We want our own six-axis robot arm to sell to small machine shops, for loading lathes and mills, handling and palletising. It stands on the floor, carries 10 kg and reaches 1,430 mm from the base axis to the wrist centre. The load's centre of mass can be 100 mm ahead of the tool face and 50 mm off its axis. It should swing at least 300° round the base, with 140°/s or more on the three main axes and 250°/s on each wrist axis, also when the wrist axes move together. It should come back to a point within ±0.1 mm. Customers want the tool's hose, up to 20 mm thick, inside the forearm so it doesn't snag.

It goes on four M16 anchors on a 300 mm square. Our grippers centre on a 55 mm spigot and take six M4 and one 4 mm dowel on a 63 mm circle. The 220 V cabinet with the six servo drives exists; its two cables end in size 16 B heavy-duty plugs. Expect dust and some coolant splash. If the power fails, the arm has to hold its load, and the three main axes need hard stops that catch it at full speed with the full load. Keep it under 200 kg, because that's what customers' hoists lift.

We plan 400 a year. We're a machine shop with a foundry. Nothing here can grind curved profiles after hardening, and a casting longer than the mill's bed can only take light cuts on the gantry.

## Design

**1. What the load asks of each axis**

The worst case is the arm stretched out level. The load then hangs 1.49 m from the shoulder axis: 10 × 9.81 × 1.49 = 146 N m. I estimate the lower arm at 31 kg, the elbow with its drives at 18, the forearm at 13 and the wrist at 3. At their distances they add about 380 N m, so the shoulder holds about 525 N m at rest.

| Axis | Static load | Rated | Ratio | Top speed |
|---|---|---|---|---|
| J1 base | none | 565 N m | 108 | 230°/s |
| J2 shoulder | 525 N m | 630 N m | 121 | 160°/s |
| J3 elbow | 190 N m | 290 N m | 113 | 296°/s |
| J4 forearm roll | 22 N m | 76 N m | 120 | 294°/s |
| J5 wrist bend | 26 N m | 29 N m | 96 | 294°/s |
| J6 tool roll | 5 N m | 21 N m | 60 | 427°/s |

J2's figure is 6.37 N m of motor torque × 121 × 0.82 efficiency. The strain-wave units, not the motors, limit J4 to J6. J5's 26 N m includes 5 N m that J6's drive puts back on it, because J6 is driven across J5's axis.

**2. Links that give the reach without a balancer**

The shoulder stands 150 mm ahead of the base axis and the lower arm is 580 mm long. J4 runs 210 mm above J3, and the wrist centre is 668 mm along it. The diagonal from J3 is 700 mm, so the reach is 150 + 580 + 700 = 1,430 mm.

A balancer or a parallel link would relieve J2, but 525 N m is within the rating of one 2 kW motor, so neither earns its mass. J4 could lie level with J3, but J3's motor would then block the forearm's bore.

**3. Three stiff joints from bought cycloid sets**

J1 to J3 need up to 1,260 N m at peak with little play. Each gets a two-stage reducer: a spur stage turns three crankshafts, which drive two cycloid discs inside 40 pins. Strain-wave units would need no cycloid parts, but are softer at this torque and distance.

Lobes and pin beds are ground after hardening, which we can't do. Pin housing, discs and pins are therefore bought as matched sets. We make the carriers, hold flanges and crankshafts. Each carrier and its hold flange are reamed and ground together and stay a pair.

**4. Wires through the base joint**

A motor on J1's axis would be simpler, but the harness would then loop round the column through 340°. So J1's motor stands 105 mm behind the axis and drives a double centre gear that runs round a fixed steel tube. The wires rise through 30 mm plastic liners in that tube. They have 422 mm between ties, so a swing of 170° twists them by about 400° per metre. If only the 220 mm that stand upright give, it is 770° of the 780° they bear, so their life is to be tested before release. J2 and J3 need no bore, so their motors lie on the axis and drive the planets directly.

**5. A wrist that leaves room for the hose**

A 200 W motor is 110 mm long without its shaft, and the fork is 120 mm wide inside. Motors in the wrist would block the hose. They lie crosswise in the rear of the forearm instead, 350 and 275 mm from the wrist axis, and drive belts under the side covers.

The fork holds the wrist on both sides: by J5's reducer in one tine and a 70 × 90 mm ball bearing in the other. A one-sided wrist would hang the whole tool moment on one size 17 unit. J6 comes in through the second tine and turns the corner by a bought mitre pair.

The hose runs in a nylon tube of 24 mm bore along J4, then through the 45 mm bore of the tool flange. The wrist's leads wind round the outside of that tube.

J4's hollow reducer and a second bearing about 94 mm ahead of it carry the forearm. At rest, stretched level, the front bearing takes about 1.4 kN.

**6. Iron below, aluminium above**

- Base: cast iron. Its mass loads no axis.
- Turret and lower arm: ductile iron. An aluminium lower arm would need walls about 2.4 times as thick as its 7 mm for the same stiffness, and its own weight is only about 90 of J2's 525 N m.
- Elbow, forearm, wrist and covers: A356 aluminium, because their weight acts at up to 1.3 m.

**7. Stops that bend**

At full speed and stretch the arm has about 69 kg m² round J1: ½ × 69 × 4.0² = 550 J. A rubber sleeve takes a slow touch. In an overrun the 25 mm S355 pin under it bends at about 1.15 kN m (25³ / 6 × 440 MPa, with some hardening) and takes up that energy in some 27° of bend. It is then replaced. J2 and J3 have 20 mm pins on the same principle.

J3's pin lets a forward overrun at full speed run on about 20° past the working end. Counted from square to the lower arm, an end at 80° would let it reach about 100°, where a straight wrist can touch the turret. The forearm's downward travel therefore ends at 65° and the overrun at about 85°. There the wrist centre is 276 mm from the shoulder axis. The wrist's own radius takes 59 of them and the turret's stop lugs reach out to 150, which leaves 67 mm. With the forearm rolled a quarter turn there is less. Its axis passes the shoulder axis at 580 × cos 85° + 210 = 260 mm and its belt covers stand out 109, so they come to 151 mm. That is 40 mm off the shoulder's ring, whose radius is 111, and hardly outside the lugs' reach.

**8. Making**

- Large housings are sand-cast and milled, which suits 400 a year. The lower arm is too long for the mill, so its machined faces are kept to light cuts on the gantry.
- Carriers, tool flange and sleeves are turned from C45. Bearing seats and seal lands are ground.
- Gears are hobbed from 16MnCr5 and case-hardened. J2's and J3's pinions and the centre gear's small teeth end 11, 3 and 12 mm from a wider shoulder, so these are shaped. Their teeth need grinding afterwards, which has to be placed outside. The grinder must first confirm that a wheel reaches those three, or their shoulders must change.
- Plates and shims are cut by laser.
- Bought: servos with brakes and absolute encoders, strain-wave units, cycloid sets, mitre pair, bearings, seals, belts, glands and conduits.

**9. Cables**

Two 16 B sockets sit at the back of the base. The harness goes up through J1, leaves the turret in a conduit that climbs inside the lower arm and crosses to the elbow. Two plug pairs under the elbow cover let the forearm's harnesses come off separately. Two lithium cells in the base keep the encoders' turn counts.

**10. Assembly and service**

1. Build the three reducers on the bench.
2. Join J1's reducer, cable tube, centre gear and turret. Set them on the base and screw them from below, before the base is anchored.
3. Fit J2's reducer and both large motors, then the lower arm, then the finished elbow.
4. Fit the forearm and the wrist. The mitre wheels' shims are ground to the backlash read in that wrist.
5. Fit the wrist motors and belts. The motor plates slide to set the tension.
6. Draw in and tie the harnesses, push in the hose tube and close the plates and covers on their gaskets. The plate under the base is screwed on from below with the outer edges of the feet on four firm stands. The hoist stays hooked on to steady the arm, but nobody reaches under it while it only hangs. The lifting brackets, for eight M8 threads low on the base, aren't in the model yet; they must keep the arm from tipping.
7. Grease, and set the zeros with gauge pins.

The conduit flexes a good deal over a full stroke. It is a wearing part, to be looked at whenever the arm is greased.

**11. Check against the brief**

- 10 kg with that offset: met at rest on every axis; J5 is closest, at 26 of 29 N m, so its average torque over a working cycle is to be worked out, then tested. The main bearings are made to order, and their maker has to confirm the moment rating.
- Reach 1,430 mm: met.
- Swing 300°: met, 340°.
- Speeds: met; J2 is the slowest main axis at 160°/s. J6's motor also turns when J5 does. At 250°/s on both it runs at 5,000 of 6,000 rpm. At their own top speeds together it would need 7,200 rpm, so the controller must slow them.
- ±0.1 mm: missed if a point is reached from both sides. J1 has about 1.2 arcmin of play, which is 0.5 mm at full reach, and gravity doesn't take it up. Precise points need an approach from one side, which is to be tested. The buyer has yet to say if that will do; if not, J1 needs a closer cycloid set and closer spur gears, with under 0.4 arcmin of play in all.
- Hose of 20 mm: it fits, with 24 mm at the narrowest. Whether it bends freely at the wrist's full 130°, and for how long, is to be tested.
- Anchors and tool face: met, with 18 mm holes on a 300 mm square, a 55 mm spigot, and six M4 and a 4 mm dowel hole on 63 mm.
- Plugs: the sockets are size 16 B; whether the cabinet's plugs share their 40 poles and pin order is to be asked.
- Dust and splash: the closed arm is to be tested under splash. The elbow cover and belly plate have gaskets. Metal to metal, the two belt covers and the plates on base and turret would let coolant in, and the wrist motors are not sealed types. Those covers and plates are therefore set on liquid gasket, which is renewed whenever one has been open. Only the turret's two side plates go without, as their hollow is empty and open below. A plate closes the base's underside, which would otherwise be open between its feet, and an O-ring seals the hose tube's sliding end in the elbow cover.
- Holding without power: every motor has a brake; holding torque is to be tested. J2's needs 525 / 121 = 4.3 N m and J3's 190 / 113 = 1.7, which the motors' maker has to confirm.
- Hard stops: J1 and J2 to be tested, as the sum above leaves out the energy of the spinning motors and their torque. Both must be added first, and the pins thickened if they bend too far. J3's stop acts soon enough to keep a straight wrist about 67 mm off the shoulder's stop lugs, but a forearm rolled a quarter turn only about 40 mm off the shoulder's ring. This costs 15° of the forearm's downward travel. Rolled, it also passes barely outside the lugs' reach: unless a layout shows them clear sideways, the travel must end sooner. J3's stop too must catch the full load at full speed in a test, also with the forearm rolled.
- Under 200 kg: not shown yet. An estimate of 177 kg leaves 23 for harnesses, grease and lifting brackets, which are to be added up and the whole to be weighed.

design.py (build123d, millimetres) builds the pieces and their assembly, and ends with product, the parts list, where each made piece names the folder of its shop programs. Part 1 of 4:

FILE: design.py
"""Six-axis industrial arm: 10 kg at 1,430 mm, RV reducers on J1 to J3, belts and strain-wave units on the hollow wrist."""

import functools
import math
from typing import NamedTuple

from build123d import *


# ---- Axes and pose
SHOULDER_X, SHOULDER_Z = 150, 430
ARM_LENGTH = 580
ELBOW_RISE = 210
FOREARM_LENGTH = 668
FLANGE_X = 100
LEAN, DIP, BEND = 27.5, 1.5, 66  # lower arm back from upright, forearm below level, wrist down
DRAFT = math.tan(math.radians(1.2))
STOCK = 2.5  # left on cast faces that are machined

ARM = Pos(SHOULDER_X, 0, SHOULDER_Z) * Rot(0, -LEAN, 0)
ELBOW = ARM * Pos(0, 0, ARM_LENGTH) * Rot(0, LEAN + DIP, 0)
FOREARM = ELBOW * Pos(0, 0, ELBOW_RISE)
WRIST = FOREARM * Pos(FOREARM_LENGTH, 0, 0) * Rot(0, BEND, 0)
UP, DOWN, FRONT, BACK, FAR, NEAR = Rot(0, 0, 0), Rot(180, 0, 0), Rot(0, 90, 0), Rot(0, -90, 0), Rot(-90, 0, 0), Rot(90, 0, 0)  # turn z to +z, -z, +x, -x, +y, -y

# ---- Screws
PITCH = {3: 0.5, 4: 0.7, 5: 0.8, 6: 1, 8: 1.25, 10: 1.5, 12: 1.75}
CLEAR = {3: 3.4, 4: 4.5, 5: 5.5, 6: 6.6, 8: 9, 10: 11}
HEAD = {3: (5.5, 2.5), 4: (7, 3), 5: (8.5, 4), 6: (10, 5), 8: (13, 6), 10: (16, 8), 12: (18, 10)}  # across, key
PLUG_D, PLUG_PITCH, PLUG_LENGTH = 10, 1, 8
DOWEL_D, DOWEL_LENGTH = 6, 16
ZERO_PIN, WRIST_ZERO_PIN = 6, 4  # each axis is set to zero by a gauge pin in reamed holes of its two links

# ---- Hard stops: a sleeve takes a slow touch; in an overrun the ductile pin bends and is then renewed
BUFFER_D, BUFFER_H, STOP_HEAD = 26, 15, 20
J1_PIN_D, J1_PIN_SEAT, J1_PIN_FREE = 25, 36, 47  # it yields at 1.15 kN m: 550 J bend it 27 degrees, with 36 kN on the dog
J2_PIN_SEAT, J2_PIN_FREE, J2_PIN_RELIEF = 28, 29, 6  # 0.6 kN m: 200 J bend it 19 degrees, with 37 kN on the arm's lug
J3_PIN_SEAT, J3_PIN_FREE, J3_PIN_BOSS = 30, 56, 40  # it reaches from the lower arm past the reducer to the elbow
DOG_D, DOG_W, DOG_SEAT, DOG_H = 28, 16, 30, 18

# ---- Fits and seals
PLAY, WIDE_PLAY = 0.03, 0.14  # off slip fits, and off the large pilots
SNUG, TIGHT, PRESS = 0.011, 0.02, 0.03  # interference at bearing rings: to 52 across, above that, and at the reducers' outer rings
CLOSE, FLOAT = 0.005, 0.3  # off the ground pilots of the mitre gears, and off the trunnion, which its bearing centres
STOP_PRESS, BUSH_PRESS = 0.05, 0.08  # interference of the stops in iron, and of acetal in metal
CORD, CORD_SEAT = 2, (2.7, 1.5)  # O-rings, and the width and depth of their seat under a motor: squeezed by a quarter


# ---- RV reducers; z runs from the output face to the planets
class Reducer(NamedTuple):
    pin_circle: float
    flange: float
    bolt_circle: float
    bolts: int
    bolt: int
    pilot: float
    bearing: tuple  # bore, outside
    hub: float  # the carrier's seal land and pilot
    bore: float
    module: float
    sun: int
    planet: int
    shift: float  # of the sun; the planets have its opposite
    post: tuple  # dowel's radius, screws' radius, half the screws' spacing, corner radius
    out_circle: float
    out_bolt: int
    out_step: float  # degrees within a group of three
    cage: float  # outside of the roller cages on the cams
    cup: float  # outside of the crankshafts' taper roller bearings

    @property
    def crank_circle(self):
        return self.module * (self.sun + self.planet)

    @property
    def land(self):
        return self.pin_circle - 0.6

    @property
    def groove(self):  # the bore squeezes the O-ring on it by a fifth
        return self.pilot - 1.6 * CORD


# At rated torque and 15 rpm a cage bears 3.2, 4.3 and 2.3 kN; its rating of 22, 22 and 13 kN gives 6,500 hours at least
RV1 = Reducer(164, 222, 206, 12, 8, 190, (150, 178), 156, 42, 1.5, 42, 30, 0, (42, 58, 19, 9), 126, 10, 18, 36, 35)
RV2 = Reducer(128, 190, 175, 16, 8, 160, (116, 142), 125, 0, 1, 18, 54, 0, (30, 45, 11, 8), 100, 10, 22, 36, 35)
RV3 = Reducer(104, 160, 146, 12, 6, 132, (92, 118), 100, 0, 1, 15, 42, 0.3, (24, 35, 7, 7), 78, 8, 24, 28, 30)
PINS, PIN_D, PIN_LENGTH, THROW = 40, 5, 20, 1
ROOT_PLAY, FLANK_PLAY = 0.03, 0.005  # between the ground lobes and their matched pins: 0.9 minutes of arc at the joint
NOSE_Z, FLANGE_Z, SEAT_Z = 4, 16, 36
LAND_Z0, LAND_Z1, MAIN_W, SEAL_W = 24, 45, 13, 6
DISC_T, HOLD_T, PLANET_Z, PLANET_T = 10, 18, 64, 8
CAM_D, JOURNAL_D, CONE_W, CUP_W, TAPER_W, TAPER_ANGLE = 22, 15, 11, 10, 11.75, 13
THRUST_T, CRANK_SHIM_T = 1, 0.3  # the shim is picked on the bench, to preload the crankshaft's two bearings
CUP_CLIPS = {35: (37, 1.5), 30: (31.4, 1.2)}  # DIN 472, by bore: groove, thickness
SPLINE_PRESS = 0.015  # on the width of the ground splines: six tight pairs of flanks centre each planet and leave it no play
SPLINE_D, SPLINE_ROOT, SPLINE_BORE, SPLINE_W, CLIP_D, CLIP_T = 14, 9.4, 11.6, 3, 9, 1.1
IDLER_TEETH, J1_PINION_TEETH, IDLER_Z = 110, 30, (PLANET_Z, PLANET_Z + PLANET_T + 1, 85, 94)  # the centre gear, 1 clear of the hold flange: small teeth, then large teeth
TUBE_D, TUBE_BORE, TUBE_LENGTH, LINER_BORE, IDLER_SEAT, IDLER_W = 40, 34, 110, 30, 52, 7
J1_Z, J2_Y, J3_Y = 114, -151, -116  # output faces


# ---- Servo motors; the flange is at z = 0 and the shaft points up
class Motor(NamedTuple):
    frame: float
    spigot: float
    spigot_h: float
    bolt_circle: float
    bolt: int
    ear: float  # thickness under the screw heads
    shaft: float
    shaft_length: float
    key: float
    stator: float
    brake: float
    encoder: float
    cap: float


BIG = Motor(130, 110, 5, 145, 8, 12, 22, 32, 6, 70, 28, 54, 86)  # ordered with a short shaft, which ends before the planets
MEDIUM = Motor(80, 70, 4, 90, 5, 8, 19, 35, 6, 76, 28, 26, 72)
SMALL_LONG = Motor(60, 50, 3, 70, 4, 8, 14, 30, 5, 76, 30, 24, 44)
SMALL = Motor(60, 50, 3, 70, 4, 8, 14, 30, 5, 56, 30, 24, 44)
J1_MOTOR_X, J1_MOTOR_Z = -RV1.module * (IDLER_TEETH + J1_PINION_TEETH) / 2, 246
J2_MOTOR_Y, J3_MOTOR_Y = -30, 0

# ---- Belt drives, HTD 5M
BELT_PITCH, BELT_W, BELT_T, CORD_LINE, GROOVE_W, GROOVE_DEPTH = 5, 9, 1.7, 0.57, 3.2, 2.2
GROOVE_FLARE, TOOTH_TIP_R = 6, 0.48  # each flank leans out from the round root, and runs into the rim on this radius
MOTOR_TEETH, J4_TEETH, WRIST_TEETH = 20, 48, 24
PULLEY_Z0, PULLEY_Z1 = 17.5, 29  # the teeth, above the motor's flange
J4_BELT, J5_BELT, J6_BELT = 410, 810, 660
PLATE_T, PLATE_TRAVEL = 4, 3
J4_PLATE_SIZE, WRIST_PLATE_SIZE, J4_WINDOW = (80, 74), (SMALL.frame, SMALL.frame), (66, 63)  # J4's plate overlaps its window all round, wherever the belt sets it
J4_GASKET_T, J4_GASKET_GAP = 6, 4  # foam under that plate, thick enough for the cast floor
J4_PLATE_SLOTS = [(26, -44), (20, 44), (-12, 44)]
WRIST_PLATE_SLOTS = [(-42, 0), (42, -15), (42, 15)]


def belt_centres(length, driven):
    a, b = (length - BELT_PITCH * (MOTOR_TEETH + driven) / 2) / 4, BELT_PITCH * (driven - MOTOR_TEETH) / math.pi
    return a + math.sqrt(a * a - b * b / 8)


J4_MOTOR_X, J4_MOTOR_Y = 92, 32
J4_MOTOR_Z = ELBOW_RISE - math.sqrt(belt_centres(J4_BELT, J4_TEETH) ** 2 - J4_MOTOR_Y**2)
WRIST_MOTOR_Y, WRIST_MOTOR_Z = 73, 52
J5_MOTOR_X, J6_MOTOR_X = (FOREARM_LENGTH - math.sqrt(belt_centres(belt, WRIST_TEETH) ** 2 - WRIST_MOTOR_Z**2) for belt in (J5_BELT, J6_BELT))

# ---- Base
BASE_HALF, FOOT, FOOT_H, ANCHOR_PITCH, ANCHOR_D, BASE_PARTING = 180, 86, 26, 300, 18, 16
DRUM_D, DRUM_TOP, DRUM_WALL, DECK_Z0, DECK_Z1 = 320, 147, 9, 96, 110
BOX_X, BOX_HALF, BOX_TOP, BOX_Z = -298, 96, 137, 77
PANEL_T, BATTERY_X = 2, -226
LIFT_PAD_X, LIFT_PAD_Y, LIFT_PAD_W, LIFT_PAD_TOP, LIFT_HOLES_Z = 76, 154, 28, 72, (40, 60)  # the transport brackets bolt on here
SOCKET_PITCH = 52  # the two heavy-duty sockets, one above the other
EARTH_BAR_SIZE, EARTH_BAR_H, EARTH_BAR_PITCH, EARTH_WAYS, EARTH_WAY_PITCH = (9, 96), 12, 84, 9, 7.5
CELL_D, CELL_LENGTH, CELL_X, CELL_PITCH, HOLDER_PITCH, HOLDER_T = 14.5, 50.5, -22, 17, 46, 2
BOARD_X, BOARD_SIZE, BOARD_HOLES, BOARD_T, SPACER_H = 28, (40, 64), (32, 56), 1.6, 10
BOARD_HOLE, BOARD_PLUGS_X = 3.2, (-12, 9)
J1_STOP_R, J1_STOP_Z = 132, 100
J1_DRAIN, DRAIN_D, DRAIN_Z = Pos(-5, 63), 6, 102  # old grease leaves through the carrier and along the deck
FLOOR_PLATE_D, FLOOR_PLATE_BOLTS, FLOOR_PLATE_Z = 311, 292, 8  # it closes the underside, high enough for its screws' heads to clear the floor

# ---- Turret
TURRET_Z, TURRET_TOP, TAIL_X, TAIL_HALF, TAIL_TOP = J1_Z + SEAT_Z, 222, -174, 158, 238
SIDE_PLATE, SIDE_PLATE_AT = (144, 74), (-92, 196)
GLAND_PLATE, GLAND_X, GLAND_Z, GLAND_NEAR_Y, GLAND_FAR_Y = (84, 68), 32, 262, -100, 46
SHOULDER_D = 222
J2_STOP_R, J2_STOPS, J2_STOP_Y, ARM_LUG = 122, (143, -86), -120, -28  # degrees forward of upright
CONDUIT_D, CONDUIT_BORE, GLAND_H, GLAND_THREAD, SMALL_GLAND_THREAD = 27, 20, 26, 32, 25
MOTOR_CABLE_D, ENCODER_CABLE_D, WRIST_CABLE_D = (8.6, 8.6, 7, 5.6), 4, 3.5  # the sheathed leads of J1 to J4, and the finer encoder leads along J4
SUPPLY_PAIR_D, DATA_PAIR_D = 1.8, 2.3  # an encoder's pairs inside the castings
P_CLIP_T, P_CLIP_W, P_CLIP_REACH = 1.2, 10, 11
J2_ZERO, J3_ZERO = (-19, 130), (22, -96)  # x and z of the zero holes from each axis, with the lower arm upright and the forearm level

# ---- Lower arm: circles (x, z, radius) that its outline runs round; a negative radius is hollow
ARM_LINE = [(0, 0, 87), (641, 300, -600), (0, ARM_LENGTH, 66), (584, 235, 700)]
ARM_EDGE = [(-146, -95, 0), (-146, 95, 0), (-150, 110, 0), (-150, 350, 400), (-111, 505, 30), (-111, 655, 0), (-157, 655, 0), (-160, 598, 40), (-232, 505, 20), (-232, 105, 40), (-196, 0, 100), (-190, -95, 0)]
ARM_POCKETS = [[(0, 0, 72), (-26, 78, 42)], [(0, ARM_LENGTH, 54), (-14, 530, 36)]]
ARM_PARTING, ARM_CREASE, ARM_OUTER, ARM_FACET, ARM_WALL, ARM_HUB_T = -155, -205, -232, 26, 7, 18
J3_STOP_R, J3_STOP, J3_STOP_Y, ELBOW_LUG = 110, 178, -112, -84  # degrees forward of upright; the pin meets the elbow's underside or its lug
CLAMP_H, CLAMP_PITCH = 40, 40
ARM_CLAMPS = [Pos(-26, -184, 80) * NEAR * Rot(0, 0, 12), Pos(-14, -180, 520) * NEAR * Rot(0, 0, -12)]

# ---- Elbow
ELBOW_HALF, ELBOW_REAR, ELBOW_FRONT, ELBOW_RING_D, ELBOW_RING_Y = 74, 40, 230, 168, -14
HEAD_SECTION = [(-ELBOW_HALF, 108, 0), (-18, 108, 8), (-18, 134, 3), (ELBOW_HALF, 134, 55), (ELBOW_HALF, 287, 56), (0, 289, 0), (-ELBOW_HALF, 287, 56)]
ELBOW_LINE = [(0, 0, 82), (206, 86, 22), (222, 288, 6), (48, 288, 6), (72, 200, 30), (52, 108, -24)]
BELT_CASE = [(22, 232, 55), (-22, 232, 55), (-47, 172, 30), (-38, 128, 25), (-25, 92, -12), (5, 63, 18), (60, 73, 30), (76, 128, 14)]
CASE_SHOULDERS = [*BELT_CASE[:3], (22, 200, 55)]
BELT_ROOM = [(0, ELBOW_RISE, 71.5), (-37, 129, 19), (-24, 93, -17), (-1, 59, 6), (62, 75, 22), (78, 128, 6), (90, 166, -20)]
ELBOW_COVER_SCREWS = [(56, 266), (-56, 266), (-69, 158), (18, 49), (62, 48), (77, 164)]
ELBOW_COVER_H, BLISTER = 30, [(0, ELBOW_RISE, 58), (-30, 136, 27), (34, 134, 30)]
COVER_GASKET_T, COVER_GASKET_GAP = 1, 0.8
ELBOW_GLAND = Pos(112, J3_Y + SEAT_Z, 142) * NEAR
ELBOW_OUTLET, OUTLET_BOSS_D = Pos(160, -40, 105) * DOWN, 36  # the gland for the leads of J3 and J4, on a milled boss with room for a socket wrench
J4_SEAT_X, J4_OUT_X, J4_FLANGE, J4_PILOT, J4_BOLTS, J4_OUT_BOLTS, J4_BORE, J4_INPUT = 94, 132, 140, 120, 130, 86, 50, 62
J4_FLANGE_X, J4_INPUT_X, J4_HUB, J4_PULLEY_BOLTS, GUIDE_D = 82, 68, 100, 56, 48
SLEEVE_END, SLEEVE_BOLTS, SLEEVE_BEARING_X, SLEEVE_FLANGE_X = 236, 58, 210, 141
THIN_BORE, THIN_D, THIN_W = 70, 90, 10  # ball bearing 6814, at the front of J4 and opposite the J5 unit
HOLLOW = 45  # the bore through J4 and J6
HOSE_D, HOSE_BORE, HOSE_BUSH_D, HOSE_BUSH_L, HOSE_SUNK = 28, 24, 32, 8, 4  # the nylon tube that leads the tool's hose along J4
HOSE_GRIP, HOSE_SLIDE = (-0.15, 8), (0.5, 17)  # play and depth: its front is pressed in, and its rear slides
HOSE_CORD_Z = 10  # the O-ring in the rear bush, so far in that the shortest tube still reaches through it
HOSE_END_PLAY = 8  # damp and 40 degrees of warming lengthen it by 4.7, and the cast wall and the sawn ends stray by 3 either way
TIE_POST_H, TIE_T, LEAD_R = 28, 2, 23  # the wrist's leads run outside that tube, and are tied at this radius
J4_ZERO_R = 55

# ---- Forearm
ROOT_D, ROOT_X, ROOT_WALL, ROOT_END = 150, 233, 250, 266
TINE_BOSS, TINE_IN, TINE_SEAT, TINE_OUT, TINE_RIM, COVER_H, COVER_WALL, COVER_EAR = 60, 66, 72, 94, 4.5, 15, 4, 8
COVER_LINE = [(245, 13, 7), (385, -391, -400), (584, -84, -56), (FOREARM_LENGTH, 0, 58), (630, 114, -60), (440, 40, 57), (316, 64, 32), (245, 70, 7)]
FORK_LINE = [(243, -38, 7), (450, -421, -400), (586, -98, -62), (FOREARM_LENGTH, 0, 58.6), (630, 115, -60), (440, 40, 58), (316, 64, 33), (244, 70, 8)]
COVER_SCREWS = [(243, 40), (424, 8), (436, 94), (604, -30), (618, 53)]
BELLY_X, BELLY_Z, BELLY_SLOPE = 362, -30, 6
BELLY_SIZE, BAY_X = (186, 128), 456
BAY_MOUTH, BAY_RIM_T, GASKET_T, GASKET_GAP = (168, 112), 5, 3, 2

# ---- Wrist
WRIST_D, CHEEK_Y, CHEEK_IN, FAR_CHEEK_IN, WRIST_BACK, WRIST_FRONT = 102, 57, 27, 44, 24, 80
GEAR_ROOM, GEAR_FLOOR, ACCESS_D = 85, 31, 40
UNIT_Y, UNIT_FLANGE, UNIT_PILOT, UNIT_BOLTS, UNIT_HUB, UNIT_OUT_BOLTS, UNIT_SHAFT = 52, 79, 62, 71, 44, 27, 8  # size 17 strain-wave unit
TRUNNION_PILOT, TRUNNION_BOLTS, TRUNNION_FLANGE, TRUNNION_T = 91, 99, 106, 5
BEVEL_MODULE, BEVEL_TEETH, BEVEL_FACE, BEVEL_WEB, SHIM_T = 2.5, 32, 8.5, 42, 1
SPINDLE_TUBE, SPINDLE_D, SPINDLE_X0, SPINDLE_X1, RING_BOLTS, BEVEL_BOLTS = 50, 65, 60, 82, 93, 57
TOOL_D, TOOL_SPIGOT, TOOL_BOLTS = 72, 55, 63  # tool face: 55 h7 spigot, 45 H7 bore, six M4


# ======== Sketches and features
def level(z):
    return Plane.XY.offset(z)


def side(y):
    return Plane.XZ.offset(-y)


def across(x):
    return Plane.YZ.offset(x)


def polar(r, degrees):
    return Vector(r * math.cos(math.radians(degrees)), r * math.sin(math.radians(degrees)))


def closed(runs):
    """A sketch through runs of one point (a corner) or three (an arc), joined by straight lines."""
    with BuildSketch() as sketch:
        with BuildLine():
            for run, following in zip(runs, runs[1:] + runs[:1]):
                if len(run) == 3:
                    ThreePointArc(*run)
                if (run[-1] - following[0]).length > 1e-6:
                    Line(run[-1], following[0])
        make_face()
    return sketch.sketch


def rounded(corners, inset=0):
    """A polygon of corners (x, y, radius), anticlockwise, moved inward by inset."""
    points, runs = [Vector(x, y) for x, y, _ in corners], []
    for k, point in enumerate(points):
        a, b = (point - points[k - 1]).normalized(), (points[(k + 1) % len(points)] - point).normalized()
        na, nb, way = Vector(-a.Y, a.X), Vector(-b.Y, b.X), math.copysign(1, a.cross(b).Z)
        r = max(corners[k][2] - way * inset, 1) * way if corners[k][2] else 0
        centre = point + (na + nb) * ((inset + r) / (1 + na.dot(nb)))
        runs.append([centre - n * r for n in (na, (na + nb).normalized(), nb)] if r else [centre])
    return closed(runs)


def wrapped(circles, inset=0):
    """The outline that a belt would take round circles (x, y, radius), anticlockwise, moved inward by inset."""
    circles, runs = [(Vector(x, y), r - inset) for x, y, r in circles], []
    leaves = [math.degrees(math.atan2((q - p).Y, (q - p).X) - math.acos((r - s) / (q - p).length)) for (p, r), (q, s) in zip(circles, circles[1:] + circles[:1])]
    for k, (centre, r) in enumerate(circles):
        sweep = (leaves[k] - leaves[k - 1]) % math.copysign(360, r)
        runs.append([centre + polar(r, leaves[k - 1] + sweep * f) for f in (0, 0.5, 1)])
    return closed(runs)


def oblong(x0, x1, y0, y1, r):
    return [(x0, y0, r), (x1, y0, r), (x1, y1, r), (x0, y1, r)]


def centred(size, r, at=(0, 0)):
    return oblong(at[0] - size[0] / 2, at[0] + size[0] / 2, at[1] - size[1] / 2, at[1] + size[1] / 2, r)


def drafted(plane, shape, line, start, end, parting=None, edge=0, inset=0, draft=DRAFT):
    """A block that narrows away from its parting (its start, if none is given), with a radius on the far edges."""
    parting = start if parting is None else parting
    with BuildPart() as block:
        loft([plane(at) * shape(line, inset + abs(at - parting) * draft) for at in sorted({start, parting, end})], ruled=True)
        for at in sorted({start, end} - {parting}) if edge else ():
            fillet([e for e in block.edges() if abs(plane(at).to_local_coords(e @ 0.5).Z) < 1e-3], edge)
    return block.part


def prism(plane, sketch, start, end, mode=Mode.ADD):
    way = plane(end).origin - plane(start).origin
    extrude(plane(start) * sketch, way.length, dir=way.normalized(), mode=mode)


def half_section(profile):
    """The corners (radius, z) of a profile of (diameter, z) or (diameter, z, chamfer)."""
    points, corners = [Vector(p[0] / 2, p[1]) for p in profile], []
    for k, (point, p) in enumerate(zip(points, profile)):
        corners += [point + (other - point).normalized() * p[2] for other in (points[k - 1], points[(k + 1) % len(points)])] if len(p) == 3 else [point]
    return corners


def turned(profile):
    with BuildPart() as part:
        revolve(Plane.XZ * closed([[p] for p in half_section(profile)]), Axis.Z)
    return part.part


def sleeve(bore, outside, z0, z1):
    return turned([(bore, z0), (outside, z0), (outside, z1), (bore, z1)])


def boss(d, z0, z1):
    """A drafted round that is d across at z1."""
    return turned([(0, z0), (d + 2 * DRAFT * abs(z1 - z0), z0), (d, z1), (0, z1)])


def ring(place, circle, count, start=0):
    return [place * Pos(polar(circle / 2, start + 360 * k / count)) for k in range(count)]


def grid(place, size):
    return [place * Pos(i * size[0] / 2, j * size[1] / 2) for i, j in ((-1, -1), (1, -1), (1, 1), (-1, 1))]


def raised(places, height):
    return [place * Pos(0, 0, height) for place in places]


class Cut(NamedTuple):
    """A machined feature; it goes down from each of its places."""

    kind: str  # face, recess, groove (in a bore), seat (a bored fit with a lead-in), lead-in, drill, ream or tap
    name: str
    places: list
    d: float  # or, for a face, the sketch of its outline
    depth: float
    pitch: float = 0
    drilled: float = 0


def face(name, places, d, stock=STOCK + 2):
    return Cut("face", name, raised(places, stock), d, stock)


def tap(name, places, d, depth, pitch=0, drilled=0):
    pitch = pitch or PITCH[d]
    return Cut("tap", name, places, d, depth, pitch, drilled or depth + 3 * pitch)


def ream(name, places, d, depth, spare=1):
    return Cut("ream", name, places, d, depth, 0.2, depth + spare)


def port(places, drilled, depth=PLUG_LENGTH + 3):
    return tap("grease ports", places, PLUG_D, depth, PLUG_PITCH, drilled)


LEAD_IN = 0.5


def cutter(cut):
    """The room that a cut leaves; drilled holes end in a point of 140 degrees."""
    if isinstance(cut.d, Sketch):
        return Solid.extrude(cut.d.face(), (0, 0, -cut.depth))
    if cut.kind in ("face", "recess", "groove"):
        return sleeve(0, cut.d, -cut.depth, 0)
    if cut.kind in ("seat", "lead-in"):
        return turned([(0, 0), (cut.d + 2 * LEAD_IN, 0), (cut.d, -LEAD_IN), (cut.d, -cut.depth), (0, -cut.depth)])
    core, bottom = cut.d - cut.pitch, cut.drilled or cut.depth
    step = [(core, -cut.depth), (core, -bottom)] if cut.pitch else []
    return turned([(0, 0), (cut.d, 0), (cut.d, -cut.depth), *step, (0, -bottom - core / 2 * math.tan(math.radians(20)))])


def machine(cuts):
    for cut in cuts:
        tool = cutter(cut)
        with Locations(*cut.places):
            add(tool, mode=Mode.SUBTRACT)


def involute(r, base):
    angle = math.acos(min(base / r, 1))
    return math.degrees(math.tan(angle) - angle)


BACKLASH = 0.02  # of the module, on each wheel as ground: the spur stages add 0.3 minutes of arc at J1, and under 0.2 at J2 and J3
BEVEL_BACKLASH = 0.006  # the ground mitre pair as shimmed: 0.03 in all, 2.6 minutes of arc at the tool, of which run-out takes a third


def tooth_flank(module, teeth, shift=0, tip=1, backlash=BACKLASH):
    """Radius and half the tooth's angle at the root and at three points up the flank."""
    pitch = module * teeth / 2
    base, root, top = pitch * math.cos(math.radians(20)), pitch + module * (shift - 1.25), pitch + module * (shift + tip)
    half = math.degrees((math.pi / 2 + 2 * shift * math.tan(math.radians(20)) - backlash) / teeth) + involute(pitch, base)
    low = max(base, root + 0.3 * module)
    flank = [(r, half - involute(r, base)) for r in (low, (low + top) / 2, top)]
    return [(root, flank[0][1] + math.degrees(0.18 * module / root)), *flank]


def tip_d(module, teeth, shift=0):
    return module * (teeth + 2 + 2 * shift)


def cut_teeth(module, teeth, z0, z1, shift=0):
    """Involute teeth of 20 degrees; one is centred on +x."""
    flank, step = tooth_flank(module, teeth, shift, 1.1), 360 / teeth
    left, right = [polar(r, a) for r, a in flank], [polar(r, step - a) for r, a in flank]
    gap = closed([left[:1], left[1:], [polar(flank[-1][0] + module, step / 2)], right[:0:-1], right[:1]])
    with BuildSketch() as gaps:
        with PolarLocations(0, teeth):
            add(gap)
    prism(level, gaps.sketch, z0, z1, Mode.SUBTRACT)


# ======== Where the drives sit, each in its own link's coordinates
J1_AT = Pos(0, 0, J1_Z)
J2_HOUSING, J2_CARRIER = Pos(SHOULDER_X, J2_Y, SHOULDER_Z) * FAR, Pos(0, J2_Y, 0) * FAR * Rot(0, 0, 90)
J3_HOUSING, J3_CARRIER = Pos(0, J3_Y, 0) * FAR, Pos(0, J3_Y, ARM_LENGTH) * FAR * Rot(0, 0, -90)
J1_MOTOR = Pos(J1_MOTOR_X, 0, J1_MOTOR_Z) * DOWN * Rot(0, 0, 180)
J2_MOTOR = Pos(SHOULDER_X, J2_MOTOR_Y, SHOULDER_Z) * NEAR * Rot(0, 0, 90)
J3_MOTOR = Pos(0, J3_MOTOR_Y, 0) * NEAR * Rot(0, 0, 180)
J4_MOTOR = Pos(J4_MOTOR_X, J4_MOTOR_Y, J4_MOTOR_Z) * BACK * Rot(0, 0, 90)
J5_MOTOR = Pos(J5_MOTOR_X, WRIST_MOTOR_Y, WRIST_MOTOR_Z) * FAR
J6_MOTOR = Pos(J6_MOTOR_X, -WRIST_MOTOR_Y, WRIST_MOTOR_Z) * NEAR * Rot(0, 0, 180)
J4_PLATE, J5_PLATE, J6_PLATE = J4_MOTOR * Rot(0, 0, -90), J5_MOTOR, J6_MOTOR * Rot(0, 0, 180)
J5_UNIT, J6_UNIT = Pos(FOREARM_LENGTH, 0, 0) * FAR, Pos(FOREARM_LENGTH, 0, 0) * NEAR  # z runs out from the wrist centre


def output_bolts(rv, place):
    """Three groups of three, between the crankshafts."""
    return [place * Pos(polar(rv.out_circle / 2, group + k * rv.out_step)) for group in (60, 180, 300) for k in (-1, 0, 1)]


def output_dowel(rv, place):
    return [place * Pos(polar(rv.out_circle / 2, 46 - rv.out_step))]


def housing_bolts(rv, place):
    return ring(place, rv.bolt_circle, rv.bolts, 180 / rv.bolts)


def motor_bolts(motor, place):
    return ring(place * DOWN, motor.bolt_circle, 4, 45)


def carrier_seat(rv, place, d):
    """The face, pilot, dowel hole and screw holes that take a reducer's carrier."""
    heads = output_bolts(rv, place * Pos(0, 0, -ARM_HUB_T) * DOWN)
    return [
        face("carrier face", raised([place], 3), d),
        Cut("seat", "carrier pilot", raised([place], 3), rv.hub, 3),
        ream("dowel hole", output_dowel(rv, place), DOWEL_D, DOWEL_LENGTH / 2 + 1),
        face("screw seats", heads, HEAD[rv.out_bolt][0] + 2),
        Cut("drill", "carrier screw holes", heads, CLEAR[rv.out_bolt], ARM_HUB_T + 1),
    ]


def housing_seat(rv, place, d):
    """The face, bore and threads that take a reducer's pin housing."""
    seat = place * Pos(0, 0, SEAT_Z) * DOWN
    return [face("reducer face", [seat], d, STOCK + 5), Cut("seat", "reducer bore", [seat], rv.pilot, 24), tap("reducer threads", housing_bolts(rv, seat), rv.bolt, 18)]


def motor_seat(motor, place, d, wall=0):
    """The face, O-ring seat, pilot and threads that take a motor. Through a wall, the pilot is bored from the reducer's side, in line with its bore."""
    seat, (width, depth) = [place * DOWN], CORD_SEAT
    floor = raised(seat, -depth)
    pilot = [Cut("seat", "motor pilot", raised([place], wall), motor.spigot, wall + 3), Cut("lead-in", "motor pilot", floor, motor.spigot, 1)] if wall else [Cut("seat", "motor pilot", floor, motor.spigot, motor.spigot_h)]
    return [face("motor face", seat, d, STOCK + 4), Cut("recess", "O-ring seat", seat, motor.spigot + 2 * width, depth), *pilot, tap("motor threads", motor_bolts(motor, place), motor.bolt, 15, drilled=17)]


def plate_outline(size, slots, margin=0):
    """A motor plate, with an ear round each slot."""
    with BuildSketch() as plate:
        RectangleRounded(size[0] + 2 * margin, size[1] + 2 * margin, 5 + margin)
        for u, v in slots:
            with Locations((u * 0.85, v) if abs(u) > abs(v) else (u, v * 0.85)):
                RectangleRounded(*((28 + 2 * margin, 12 + 2 * margin) if abs(u) > abs(v) else (18 + 2 * margin, 24 + 2 * margin)), 4 + margin)
    return plate.sketch


def panel_screws(place, size):
    return grid(place, (size[0] - 16, size[1] - 16))


TIE_AT = 11


def tie_bridge(d, length):
    """A cast bar across a room, with a finger along z that a cable tie goes round."""
    with BuildPart() as bridge:
        Cylinder(d / 2, length, rotation=(90, 0, 0))
        add(turned([(0, 0), (d - 1, 0), (d - 1, TIE_AT + 6, 1), (0, TIE_AT + 6)]))
    return bridge.part


def stop_seat(places, d, depth, relief):
    """The reamed seat of a stop pin, under a relief in which it can bend."""
    return [face("stop pin reliefs", places, d + 7, relief + STOCK), ream("stop pin seats", places, d, depth)]


def zero_hole(place, d, depth):
    return ream("zero hole", [place], d, depth)


J1_PIN_PROFILE = [
    (0, -J1_PIN_SEAT), (J1_PIN_D + STOP_PRESS, -J1_PIN_SEAT, 1), (J1_PIN_D + STOP_PRESS, J1_PIN_FREE - BUFFER_H - 3), (STOP_HEAD, J1_PIN_FREE - BUFFER_H), (STOP_HEAD, J1_PIN_FREE, 1), (0, J1_PIN_FREE)]
J2_PIN_PROFILE = [(0, -J2_PIN_SEAT), (STOP_HEAD + STOP_PRESS, -J2_PIN_SEAT, 1), (STOP_HEAD + STOP_PRESS, J2_PIN_FREE, 1), (0, J2_PIN_FREE)]
J3_PIN_PROFILE = [(0, -J3_PIN_SEAT), (STOP_HEAD + STOP_PRESS, -J3_PIN_SEAT, 1), (STOP_HEAD + STOP_PRESS, J3_PIN_FREE, 1), (0, J3_PIN_FREE)]
DOG_PROFILE = [(0, -DOG_SEAT), (DOG_D + STOP_PRESS, -DOG_SEAT, 1), (DOG_D + STOP_PRESS, DOG_H, 1), (0, DOG_H)]


def make_j1_stop_pin():
    return turned(J1_PIN_PROFILE)


def make_j2_stop_pin():
    return turned(J2_PIN_PROFILE)


def make_j3_stop_pin():
    return turned(J3_PIN_PROFILE)


def make_stop_dog():  # its two flats meet J1's pin
    with BuildPart() as dog:
        add(turned(DOG_PROFILE))
        with GridLocations(1, DOG_W + DOG_D, 1, 2):
            Box(2 * DOG_D, DOG_D, DOG_H, align=(Align.CENTER, Align.CENTER, Align.MIN), mode=Mode.SUBTRACT)
    return dog.part


# ======== Base
SOCKET_PANEL, SOCKET_PANEL_SIZE = Pos(BOX_X, 0, BOX_Z) * BACK * Rot(0, 0, -90), (182, 114)
BATTERY_PANEL, BATTERY_PANEL_SIZE = Pos(BATTERY_X, BOX_HALF + 1, BOX_Z) * FAR, (132, 94)
J1_PIN = Pos(-J1_STOP_R, 0, J1_STOP_Z)
J1_OUTLET = Pos(J1_DRAIN.position.X, DRUM_D / 2 - 2, DRAIN_Z) * FAR
DECK_HOLES = ring(Pos(0, 0, DECK_Z1), 256, 3)  # they hold the casting on the mill, and are plugged
EARTH_BAR = Pos(-168, 0, 111) * BACK  # on two bare bosses behind the socket panel
EARTH_BOSSES = ring(EARTH_BAR, EARTH_BAR_PITCH, 2, 90)
BONDING_BOSS = Rot(0, 0, 12) * Pos(DRUM_D / 2 + 6, 0, 50) * FRONT  # for the cell's earth strap
BASE_TIE = Pos(-166, 0, 56) * BACK  # the cast bridge that the harness is tied under
FLOOR_PLATE = Pos(0, 0, FLOOR_PLATE_Z) * DOWN
FLOOR_PLATE_AT = ring(FLOOR_PLATE, FLOOR_PLATE_BOLTS, 4, 45)
ANCHORS = grid(Pos(0, 0, FOOT_H - 2), (ANCHOR_PITCH, ANCHOR_PITCH))
BASE_CUTS = [
    Cut("drill", "fixture holes", DECK_HOLES, 8.5, DECK_Z1 - DECK_Z0 + 1),
    face("feet", [DOWN], 3 * BASE_HALF),
    Cut("recess", "floor plate seat", [DOWN], FLOOR_PLATE_D + 1, FLOOR_PLATE_Z),
    tap("floor plate threads", FLOOR_PLATE_AT, 4, 12),
    face("anchor seats", ANCHORS, 36),
    Cut("drill", "anchor holes for M16", grid(DOWN, (ANCHOR_PITCH, ANCHOR_PITCH)), ANCHOR_D, FOOT_H + 1),
    Cut("lead-in", "anchor holes", ANCHORS, ANCHOR_D, 1),
    *carrier_seat(RV1, J1_AT, 200),
    *stop_seat([J1_PIN], J1_PIN_D, J1_PIN_SEAT, DECK_Z1 - J1_STOP_Z),
    Cut("recess", "drain's O-ring seat", [J1_AT * J1_DRAIN], DRAIN_D + 3 * CORD, CORD_SEAT[1]),
    Cut("drill", "grease drain", [J1_AT * J1_DRAIN], DRAIN_D, J1_Z - DRAIN_Z),
    face("plug seat", [J1_OUTLET], 16),
    port([J1_OUTLET], 98),
    zero_hole(Pos(0, DRUM_D / 2, DRUM_TOP - 10) * FAR, ZERO_PIN, 12),  # J1's gauge has two pins, for this hole and the turret's above it
    face("earth seats", EARTH_BOSSES, 22),
    tap("earth threads", EARTH_BOSSES, 5, 12),
    face("socket panel face", [SOCKET_PANEL], 260),
    tap("socket panel threads", panel_screws(SOCKET_PANEL, SOCKET_PANEL_SIZE), 5, 11),
    face("battery panel face", [BATTERY_PANEL], rounded(centred((BATTERY_PANEL_SIZE[0] + 5, BATTERY_PANEL_SIZE[1] + 5), 10.5))),
    tap("battery panel threads", panel_screws(BATTERY_PANEL, BATTERY_PANEL_SIZE), 5, 13),
]
BASE_HOLES = [
    tap("deck plug threads", DECK_HOLES, PLUG_D, PLUG_LENGTH + 3, PLUG_PITCH, DECK_Z1 - DECK_Z0 + 1),
    Cut("drill", "weep holes", [Rot(0, 0, angle) * Pos(DRUM_D / 2 + 1, 0, DECK_Z1 + 4.5) * FRONT for angle in (65, 115)], 8, 14),  # the trough drains to the outside
    tap("transport threads", [Pos(x, way * (LIFT_PAD_Y - (z - BASE_PARTING - 7) * DRAFT), z) * turn for way, turn in ((-1, NEAR), (1, FAR))
                              for x in (-LIFT_PAD_X, LIFT_PAD_X) for z in LIFT_HOLES_Z], 8, 13),  # from the pads' drafted faces
    tap("bonding thread", [BONDING_BOSS], 6, 8),
]


@functools.cache
def base_skin():
    with BuildPart() as skin:
        add(turned([(0, BASE_PARTING), (DRUM_D + 3, BASE_PARTING), (DRUM_D - 2, DRUM_TOP, 1), (0, DRUM_TOP)]))
        add(drafted(level, rounded, oblong(BOX_X - 4, -100, -BOX_HALF, BOX_HALF, 6), BASE_PARTING, BOX_TOP, edge=3))
        for way in (1, -1):  # the box flows into the drum
            add(drafted(level, rounded, [(-156, way * 95, 0), (-120, way * 80, 0), (-111, way * 115, 0), (-130, way * 97, 40)][::way], BASE_PARTING, BOX_TOP - 4))
        add(drafted(level, rounded, centred((2 * BASE_HALF - 14,) * 2, 12), 5, 20, BASE_PARTING))
        foot = drafted(level, rounded, oblong(BASE_HALF - FOOT, BASE_HALF, BASE_HALF - FOOT, BASE_HALF, 14), -STOCK, FOOT_H, BASE_PARTING, 2)
        with PolarLocations(0, 4):
            add(foot)
        pad = drafted(level, rounded, centred((LIFT_PAD_W, 30), 3), BASE_PARTING + 2, LIFT_PAD_TOP, edge=1.5)
        with GridLocations(2 * LIFT_PAD_X, 2 * LIFT_PAD_Y - 30, 2, 2):
            add(pad)
        add(Rot(0, 0, 12) * drafted(level, rounded, oblong(152, DRUM_D / 2 + 6.5, -9, 9, 4), BASE_PARTING + 2, 60, edge=2))
        add(boss(DRUM_D - 2 * DRUM_WALL - 4, DRUM_TOP + 1, DECK_Z1), mode=Mode.SUBTRACT)
        add(boss(RV1.hub + 14, DECK_Z0, J1_Z + 3 + STOCK))
        add(J1_OUTLET * sleeve(0, 20, -90, -3))
        prism(side, rounded(centred(BATTERY_PANEL_SIZE, 6, (BATTERY_X, BOX_Z))), BOX_HALF - 8, BOX_HALF + 1 + STOCK)
    return skin.part


@functools.cache
def base_room():
    """The room under the deck and in the connector box"""
    with BuildPart() as room:
        add(turned([(0, -6), (DRUM_D - 2 * DRUM_WALL, -6), (DRUM_D - 2 * DRUM_WALL, DECK_Z0, 6), (0, DECK_Z0)]))
        prism(across, rounded(centred((2 * BOX_HALF - 18, 106), 8, (0, BOX_Z))), BOX_X + 16, -DRUM_D / 2 - 2)
        prism(across, rounded(oblong(18 - BOX_HALF, BOX_HALF - 18, 24, DECK_Z0 - 2, 12)), -170, -110)
        prism(across, rounded(centred((150, 100), 10, (0, BOX_Z))), BOX_X - 8, BOX_X + 20)
        prism(side, rounded(centred((104, 76), 8, (BATTERY_X, BOX_Z))), 60, BOX_HALF + 8)
        add(boss(RV1.hub + 6, DECK_Z0 + 1, J1_Z - ARM_HUB_T - 1.5), mode=Mode.SUBTRACT)
        add(J1_OUTLET * sleeve(0, 20, -104, -3), mode=Mode.SUBTRACT)
        add(J1_PIN * drafted(level, rounded, oblong(-28, 28, -36, 36, 24), 0, -J1_PIN_SEAT - 8, edge=5), mode=Mode.SUBTRACT)
        add(sleeve(0, 100, 80, J1_Z + 8))
        for place in EARTH_BOSSES:
            add(place * boss(18, -14, STOCK), mode=Mode.SUBTRACT)
        add(BASE_TIE * tie_bridge(12, DRUM_D), mode=Mode.SUBTRACT)
        for place in FLOOR_PLATE_AT:  # bosses down the drum's wall
            add(place * boss(16, -90, STOCK), mode=Mode.SUBTRACT)
    return room.part


def make_base():
    with BuildPart() as base:
        add(base_skin())
        add(base_room(), mode=Mode.SUBTRACT)
        machine(BASE_CUTS + BASE_HOLES)
    return base.part


# ======== Turret
SIDE_PLATES = [Pos(SIDE_PLATE_AT[0], way * TAIL_HALF, SIDE_PLATE_AT[1]) * turn * Pos(0, 0, 2) for way, turn in ((-1, NEAR), (1, FAR))]
GLAND_PLATES = [Pos(GLAND_X, GLAND_NEAR_Y, GLAND_Z) * NEAR, Pos(GLAND_X, GLAND_FAR_Y, GLAND_Z) * FAR]
J2_PINS = [Pos(SHOULDER_X, J2_STOP_Y + J2_PIN_RELIEF, SHOULDER_Z) * Rot(0, angle, 0) * Pos(0, 0, J2_STOP_R) * NEAR for angle in J2_STOPS]
J1_STOP = Pos(J1_STOP_R, 0, TURRET_Z) * DOWN
J1_FILL = [Pos(10, 78, TURRET_TOP - 2)]
J2_PORTS = ring(J2_MOTOR * DOWN, 146, 2, 90)
TURRET_TIE = Pos(0, -8, 286) * Rot(0, 30, 0)  # the cast bridge, as high over the cable tube as the column allows
TUBE_SEAL_Z = 212
TURRET_CUTS = [
    tap("lifting eye threads", [Pos(20, way * 128, TURRET_TOP) for way in (-1, 1)], 8, 17),  # for hoisting the turret alone
    *housing_seat(RV1, J1_AT, 500),
    face("tube seal face", [Pos(0, 0, TUBE_SEAL_Z) * DOWN], 76),
    Cut("seat", "tube seal bore", [Pos(0, 0, TUBE_SEAL_Z) * DOWN], IDLER_SEAT, SEAL_W),
    Cut("seat", "dog's seat", [J1_STOP], DOG_D, DOG_SEAT),
    *housing_seat(RV2, J2_HOUSING, RV2.flange + 6),
    *stop_seat(J2_PINS, STOP_HEAD, J2_PIN_SEAT, J2_PIN_RELIEF),
    zero_hole(Pos(SHOULDER_X + J2_ZERO[0], -114, SHOULDER_Z + J2_ZERO[1]) * NEAR, ZERO_PIN, 28),
    *motor_seat(BIG, J2_MOTOR, rounded(centred((BIG.frame + 3, 184), 10.5)), wall=22),
    port(J2_PORTS, 25),
    zero_hole(Pos(0, DRUM_D / 2, TURRET_Z + 8) * FAR, ZERO_PIN, 13),
    *motor_seat(BIG, J1_MOTOR, rounded(centred((150, BIG.frame + 4), 10.5))),
    face("plug seat", J1_FILL, 16),
    port(J1_FILL, 14),
    *[face("side plate face", [place], 190, 6) for place in SIDE_PLATES],
    *[tap("side plate threads", panel_screws(place, SIDE_PLATE), 5, 11) for place in SIDE_PLATES],
    *[face("gland plate face", [place], rounded(centred((GLAND_PLATE[0] + 9, GLAND_PLATE[1] + 10), 10.5, (0, up)))) for place, up in zip(GLAND_PLATES, (1.5, -1.5))],
    *[tap("gland plate threads", panel_screws(place, GLAND_PLATE), 5, 11) for place in GLAND_PLATES],
]
COLUMN = [(214, oblong(-34, 134, -84, 42, 14)), (300, oblong(-18, 186, -98, 14, 14)), (385, oblong(48, 248, -112, -38, 14))]  # sections up the column


def column(inset=0):
    with BuildPart() as body:
        loft([level(z) * rounded(corners, inset) for z, corners in COLUMN], ruled=True)
    return body.part


@functools.cache
def turret_skin():
    shoulder = Pos(SHOULDER_X, 0, SHOULDER_Z) * FAR
    face_y = J2_Y + SEAT_Z - STOCK
    with BuildPart() as skin:
        add(turned([(0, TURRET_Z - STOCK), (DRUM_D, TURRET_Z - STOCK), (DRUM_D, 166), (DRUM_D - 4, 170), (DRUM_D - 6, TURRET_TOP - 5), (0, TURRET_TOP + 3)]))
        fillet(skin.edges().filter_by(GeomType.CIRCLE).sort_by(Axis.Z)[-1], 14)
        add(drafted(side, rounded, oblong(TAIL_X, -15, TURRET_Z - 5.5, TAIL_TOP + 2, 8), -TAIL_HALF - 4, TAIL_HALF + 4, 0))
        add(drafted(side, rounded, oblong(TAIL_X - 4, -38, TAIL_TOP - 12, J1_MOTOR_Z + 3, 7), -136, 136, 0, 3))
        add(column())
        add(shoulder * turned([(0, face_y), (SHOULDER_D - 3, face_y, 3), (SHOULDER_D + 1, -36, 4), (176, -36), (174, J2_MOTOR_Y + STOCK), (0, J2_MOTOR_Y + STOCK)]))
        # The pocket in the column's front, and the rib beside it
        loft([across(x) * rounded([(-68, 230, 8), (24, 230, 8), (-12, 322, 8), (-84, 322, 8)], inset) for x, inset in ((122, 3), (230, 0))], ruled=True, mode=Mode.SUBTRACT)
        loft([level(z) * rounded(oblong(x - 50, x, y, y + t, 4)) for z, x, y, t in ((180, 132, -84, 14), (322, 224, -120, 20))], ruled=True)
        loft([level(z) * rounded(oblong(92, 108, y, y + 20, 4)) for z, y in ((214, -96), (300, -107), (352, -112))], ruled=True)  # the upright rib beside the gland plate
        for place in J2_PINS:
            at = place.position
            add(drafted(side, rounded, centred((46, 39), 8, (at.X + math.copysign(3, SHOULDER_X - at.X), at.Z)), -77, J2_STOP_Y, edge=2))
        add(drafted(side, rounded, [(110, 520, 0), (170, 520, 0), (144, 548, 12), (144, 570, 4), (118, 570, 4)], -88, -114, edge=2))  # the lug for the zero mark
        for angle in (0, 45):  # the lugs for J1's marks
            add(Rot(0, 0, angle) * drafted(side, rounded, oblong(150, 172, TURRET_Z - 2, 176, 4), -12, 12, 0, 2))
        add(drafted(side, rounded, oblong(GLAND_X - 46, GLAND_X + 46, 205, GLAND_Z + 38, 7), GLAND_NEAR_Y - 2, GLAND_FAR_Y + 2, 0))
    return skin.part


@functools.cache
def turret_room():
    """Gear cases, cable way and lightening"""
    pinion = Pos(J1_MOTOR_X, 0, 0)
    with BuildPart() as room:
        add(turned([(0, 140), (DRUM_D - 22, 140), (DRUM_D - 22, 209, 8), (0, 209)]))
        prism(side, rounded(oblong(TAIL_X + 11, -42, TURRET_Z + 8, TAIL_TOP - 9, 12)), 14 - TAIL_HALF, TAIL_HALF - 14)
        prism(side, rounded(centred((108, 52), 10, SIDE_PLATE_AT)), -TAIL_HALF - 8, TAIL_HALF + 8)
        add(turned([(0, 130), (228, 130), (228, 176), (196, 190), (196, TURRET_TOP), (0, TURRET_TOP)]), mode=Mode.SUBTRACT)
        add(pinion * turned([(0, 178), (76, 178), (76, TURRET_TOP), (164, TURRET_TOP), (164, 250), (0, 250)]), mode=Mode.SUBTRACT)
        add(J1_STOP * turned([(0, -70), (36, -70), (50, -36), (50, 12), (0, 12)]), mode=Mode.SUBTRACT)
        add(turned([(0, 140), (RV1.pilot - 2 * STOCK, 140), (RV1.pilot - 2 * STOCK, 171), (178, 171), (178, 212, 3), (70, 212), (66, TUBE_SEAL_Z - 2), (44, TUBE_SEAL_Z - 2), (44, 240), (0, 240)]))
        add(pinion * sleeve(0, 60, 186, J1_MOTOR_Z + 8))
        add(Pos(SHOULDER_X, 0, SHOULDER_Z) * FAR * turned([(0, -124), (RV2.pilot - 2 * STOCK, -124), (RV2.pilot - 2 * STOCK, -94), (168, -90), (168, -52, 6), (BIG.spigot - 2 * STOCK, -52), (BIG.spigot - 2 * STOCK, -20), (0, -20)]))
        with BuildPart():  # up the column, behind its pocket and under the shoulder's ring
            add(column(8))
            prism(level, rounded(oblong(-60, 112, -120, 60, 0)), 226, 380, Mode.INTERSECT)
            add(Pos(SHOULDER_X, 0, SHOULDER_Z) * FAR * sleeve(0, SHOULDER_D - 16, -130, -22), mode=Mode.SUBTRACT)
        prism(side, rounded(centred((54, 50), 12, (GLAND_X, GLAND_Z))), GLAND_NEAR_Y - 6, GLAND_FAR_Y + 6)
        add(TURRET_TIE * tie_bridge(8, 170), mode=Mode.SUBTRACT)
    return room.part


def make_turret():
    with BuildPart() as turret:
        add(turret_skin())
        add(turret_room(), mode=Mode.SUBTRACT)
        machine(TURRET_CUTS)
    return turret.part


# ======== Lower arm
ARM_PAD = Pos(-32, ARM_OUTER - 3, 478) * NEAR  # takes the user's hose clip
ARM_ZEROS = [Pos(J2_ZERO[0], -147, J2_ZERO[1]) * FAR, Pos(J3_ZERO[0], -112, ARM_LENGTH + J3_ZERO[1]) * FAR]
J3_PIN = Pos(0, J3_STOP_Y, ARM_LENGTH) * Rot(0, J3_STOP, 0) * Pos(0, 0, J3_STOP_R) * FAR

ARM_CUTS = [
    Cut("drill", "drain holes", [Pos(at) * FAR for at in ((-27, -145, 108), (4, -145, 98), (-14, -111, 500))], 8.5, 26),
    *carrier_seat(RV2, J2_CARRIER, 180),
    *carrier_seat(RV3, J3_CARRIER, 144),
    *[zero_hole(place, ZERO_PIN, 14) for place in ARM_ZEROS],
    Cut("recess", "flat where the gate was", [Pos(0, -145, -7 - ARM_LINE[0][2]) * FAR], rounded(centred((48, 16), 6.5)), 48),
    *[face("clamp seat", [place], rounded(centred((57, 22), 6.2))) for place in ARM_CLAMPS],
    *[tap("clamp threads", ring(place, CLAMP_PITCH, 2), 5, 13) for place in ARM_CLAMPS],
    tap("hose clip thread", [ARM_PAD], 6, 12),
    tap("lower hose clip thread", [Pos(-48, ARM_OUTER, 130) * NEAR], 6, 10),
]
ARM_HOLES = [Cut("seat", "stop pin seat", [J3_PIN], STOP_HEAD, J3_PIN_SEAT)]


def arm_body(wall):
    """The bowed beam: drafted from its parting, with a facet along each outer edge and both ends sloped."""
    sections = [(-105, 50 * DRAFT), (ARM_PARTING, 0), (ARM_CREASE + wall / 2, 50 * DRAFT), (ARM_OUTER - 2 + wall / 2, ARM_FACET + 2)]
    with BuildPart() as body:
        loft([side(y) * wrapped(ARM_LINE, inset + wall) for y, inset in sections], ruled=True)
        fillet([e for e in body.edges() if abs((e @ 0.5).Y - sections[2][0]) < 1e-3], 12)
        prism(across, rounded(ARM_EDGE, wall), -150, 150, Mode.INTERSECT)
    return body.part


@functools.cache
def arm_skin():
    with BuildPart() as skin:
        add(arm_body(0))
        add(Rot(0, ARM_LUG, 0) * drafted(side, rounded, centred((30, 28), 5, (0, J2_STOP_R)), ARM_PARTING, J2_STOP_Y - 10, edge=2))  # meets the buffers
        for place in ARM_ZEROS:
            add(place * boss(16, -9, 0))
        add(J3_PIN * boss(J3_PIN_BOSS, -16, 0))
        add(drafted(side, rounded, [(-66, 472, 4), (-2, 456, 4), (3, 476, 4), (-61, 492, 4)], ARM_OUTER + 7, ARM_OUTER - 3, edge=1.5))
        add(drafted(side, rounded, oblong(50, 70, 128, 152, 3), -168, -148, ARM_PARTING, 1.5))  # the lug for the zero mark
    return skin.part


@functools.cache
def arm_room():
    with BuildPart() as room:
        add(arm_body(ARM_WALL))
        prism(level, rounded(centred((400, 600), 0)), 96, 500, Mode.INTERSECT)
        at = J3_PIN.position  # the stop pin's boss runs into the upper hub
        add(drafted(side, wrapped, [(at.X, at.Z + up, J3_PIN_BOSS / 2) for up in (0, 28)], J3_STOP_Y, at.Y - J3_PIN_SEAT - 10, edge=4), mode=Mode.SUBTRACT)
        for pocket, y in zip(ARM_POCKETS, (J2_Y, J3_Y)):
            add(drafted(side, wrapped, pocket, ARM_OUTER - 10, y - ARM_HUB_T - 1.5, edge=4, inset=-1))
        for place in ARM_CLAMPS:
            add(place * drafted(level, rounded, centred((56, 20), 6), -52, STOCK), mode=Mode.SUBTRACT)
    return room.part


def make_lower_arm():
    with BuildPart() as arm:
        add(arm_skin())
        add(arm_room(), mode=Mode.SUBTRACT)
        machine(ARM_CUTS + ARM_HOLES)
    return arm.part


# ======== Elbow
J4_AXIS = Pos(0, 0, ELBOW_RISE) * FRONT  # z is the elbow's x
J4_SEAT = J4_AXIS * Pos(0, 0, J4_SEAT_X) * DOWN
J3_PORTS = ring(Pos(0, ELBOW_RING_Y, 0) * FAR, 113, 2, -20)
ELBOW_PADS = [Pos(x, y, 294) for x in (66, 138) for y in (-34, 34)]
ELBOW_COVER_AT = [Pos(ELBOW_REAR, y, z) * BACK for y, z in ELBOW_COVER_SCREWS]
J3_CLIPS = Pos(75, ELBOW_RING_Y, -20) * FAR * Rot(0, 0, -45)  # x runs along J3's leads
J4_PLATE_AT = [J4_PLATE * Pos(slot) for slot in J4_PLATE_SLOTS]
ELBOW_CUTS = [
    port(J3_PORTS, 14, 13.5),
    *housing_seat(RV3, J3_HOUSING, ELBOW_RING_D + 4),
    face("gland seat", [ELBOW_GLAND], 64),
    tap("gland thread", [ELBOW_GLAND], GLAND_THREAD, 16, 1.5, 19),
    *motor_seat(MEDIUM, J3_MOTOR, 104, wall=25),
    zero_hole(Pos(J3_ZERO[0], -18, J3_ZERO[1]) * FAR, ZERO_PIN, 18),
    tap("clip thread", [J3_CLIPS], 4, 9),
    Cut("recess", "outlet seat", [Pos(ELBOW_OUTLET.position) * FAR * Pos(0, 11, 20)], rounded(centred((62, 22), 10.5)), 39.5),
    face("cover face", [Pos(ELBOW_REAR, 0, 0) * BACK * Rot(0, 0, -90)], wrapped([(-y, z, r) for y, z, r in BELT_CASE[::-1]], -0.5)),
    tap("cover threads", ELBOW_COVER_AT, 4, 11),
    face("J4 unit face", [J4_SEAT], J4_FLANGE + 2),
    Cut("seat", "J4 unit bore", [J4_SEAT], J4_PILOT, 19),
    tap("J4 unit threads", ring(J4_SEAT, J4_BOLTS, 12), 5, 14, drilled=19),
    face("motor plate seats", J4_PLATE_AT, 14, 2),
    tap("motor plate threads", J4_PLATE_AT, 4, 12),
    face("front face", [J4_AXIS * Pos(0, 0, ELBOW_FRONT)], 160),
    Cut("seat", "front bearing bore", [J4_AXIS * Pos(0, 0, ELBOW_FRONT)], THIN_D - TIGHT, ELBOW_FRONT - SLEEVE_BEARING_X),
    zero_hole(J4_AXIS * Pos(J4_ZERO_R, 0, ELBOW_FRONT), ZERO_PIN, 8),
    face("equipment pads", ELBOW_PADS, 32),
    tap("equipment threads", ELBOW_PADS, 6, 9),
]
ELBOW_HOLES = [tap("outlet thread", [ELBOW_OUTLET], SMALL_GLAND_THREAD, 12, 1.5, 15)]  # with an angle head


@functools.cache
def elbow_skin():
    with BuildPart() as skin:
        prism(across, rounded([(-ELBOW_HALF, -90, 0), (-18, -90, 0), *HEAD_SECTION[2:]]), -90, 240)
        add(drafted(side, wrapped, ELBOW_LINE, -ELBOW_HALF - 1, ELBOW_HALF + 1, 0, 4), mode=Mode.INTERSECT)
        add(drafted(side, rounded, [(84, -24, 6), (222, 78, 6), (222, 108, 6), (86, 108, 6)], -10, 10 - ELBOW_HALF, edge=4, draft=0), mode=Mode.SUBTRACT)
        prism(side, rounded(oblong(200, 240, 80, 108, 4)), -10, 10 - ELBOW_HALF, Mode.SUBTRACT)
        prism(across, wrapped(BELT_CASE), ELBOW_REAR - STOCK, J4_MOTOR_X + 10)
        face_y = J3_Y + SEAT_Z - STOCK
        add(FAR * turned([(0, face_y), (ELBOW_RING_D - 2, face_y), (ELBOW_RING_D + 2, ELBOW_RING_Y, 3), (0, ELBOW_RING_Y)]))
        add(drafted(side, rounded, centred((MEDIUM.frame + 4,) * 2, 19), ELBOW_RING_Y - 1, J3_MOTOR_Y + STOCK))  # J3's motor pad, low enough for the cover to pass
        add(J4_AXIS * sleeve(0, 146, 200, ELBOW_FRONT + STOCK))
        loft([across(x) * wrapped(CASE_SHOULDERS, inset) for x, inset in ((J4_MOTOR_X + 10, 0), (J4_MOTOR_X + 70, 4.5))], ruled=True)  # the belt case flows into the head
        add(drafted(side, rounded, oblong(10, 34, -106, -70, 4), -18, -34, edge=2))  # the lug for the zero hole
        add(Rot(0, ELBOW_LUG, 0) * drafted(side, rounded, oblong(-15, 15, 76, J3_STOP_R + 12, 5), -36, -76, edge=2))  # meets J3's buffer
        at = ELBOW_GLAND.position
        add(drafted(side, wrapped, [(at.X, at.Z, 27), (at.X, at.Z - 12, 27)], -70, at.Y - STOCK, draft=0.2))
        add(ELBOW_OUTLET * boss(OUTLET_BOSS_D, -5, 2))
        for place in ELBOW_PADS[::2]:
            add(drafted(side, rounded, centred((22, 40), 3, (place.position.X, 277)), -46, 46, 0, 1.5))
    return skin.part


@functools.cache
def elbow_room():
    """Belt case, cable duct, sleeve tunnel and J3's gear case"""
    with BuildPart() as room:
        prism(across, rounded(HEAD_SECTION, 6), 88, 218)
        add(J4_AXIS * sleeve(0, THIN_D + 16, 204, 220), mode=Mode.SUBTRACT)
        add(J4_AXIS * sleeve(0, 148, J4_SEAT_X - STOCK - 1, J4_SEAT_X + 18), mode=Mode.SUBTRACT)
        prism(across, rounded(oblong(0, ELBOW_HALF, 130, ELBOW_RISE, 0)), J4_SEAT_X - STOCK - 1, J4_SEAT_X + 18, Mode.SUBTRACT)
        prism(across, rounded(oblong(-ELBOW_HALF, ELBOW_HALF, ELBOW_RISE, 290, 0)), ELBOW_REAR, J4_SEAT_X + 18, Mode.SUBTRACT)  # J4's seat fills the head's upper corners
        prism(across, wrapped(BELT_ROOM), ELBOW_REAR - 8, J4_SEAT_X - STOCK - 1)
        sunk = plate_outline((J4_PLATE_SIZE[0] + PLATE_TRAVEL, J4_PLATE_SIZE[1]), J4_PLATE_SLOTS, 1.5)
        add(J4_PLATE * Pos(0, 0, -J4_GASKET_GAP) * Solid.extrude(sunk.face(), (0, 0, J4_GASKET_GAP + STOCK)))
        for place, depth in zip(J4_PLATE_AT, (16, 8, 8)):
            add(place * boss(11, -depth, 1.6), mode=Mode.SUBTRACT)
        add(J4_PLATE * drafted(level, rounded, centred(J4_WINDOW, 4), 3, -14))
        add(J4_AXIS * turned([(0, 80), (J4_PILOT - 2 * STOCK, 80), (J4_PILOT - 2 * STOCK, 190), (THIN_D - 6, 190), (THIN_D - 6, 238), (0, 238)]))
        add(FAR * turned([(0, -90), (RV3.pilot - 2 * STOCK, -90), (RV3.pilot - 2 * STOCK, -59), (138, -56), (138, -25, 3), (MEDIUM.spigot - 2 * STOCK, -25), (MEDIUM.spigot - 2 * STOCK, 8), (0, 8)]))
    return room.part


def make_elbow():
    with BuildPart() as elbow:
        add(elbow_skin())
        add(elbow_room(), mode=Mode.SUBTRACT)
        machine(ELBOW_CUTS + ELBOW_HOLES)
    return elbow.part
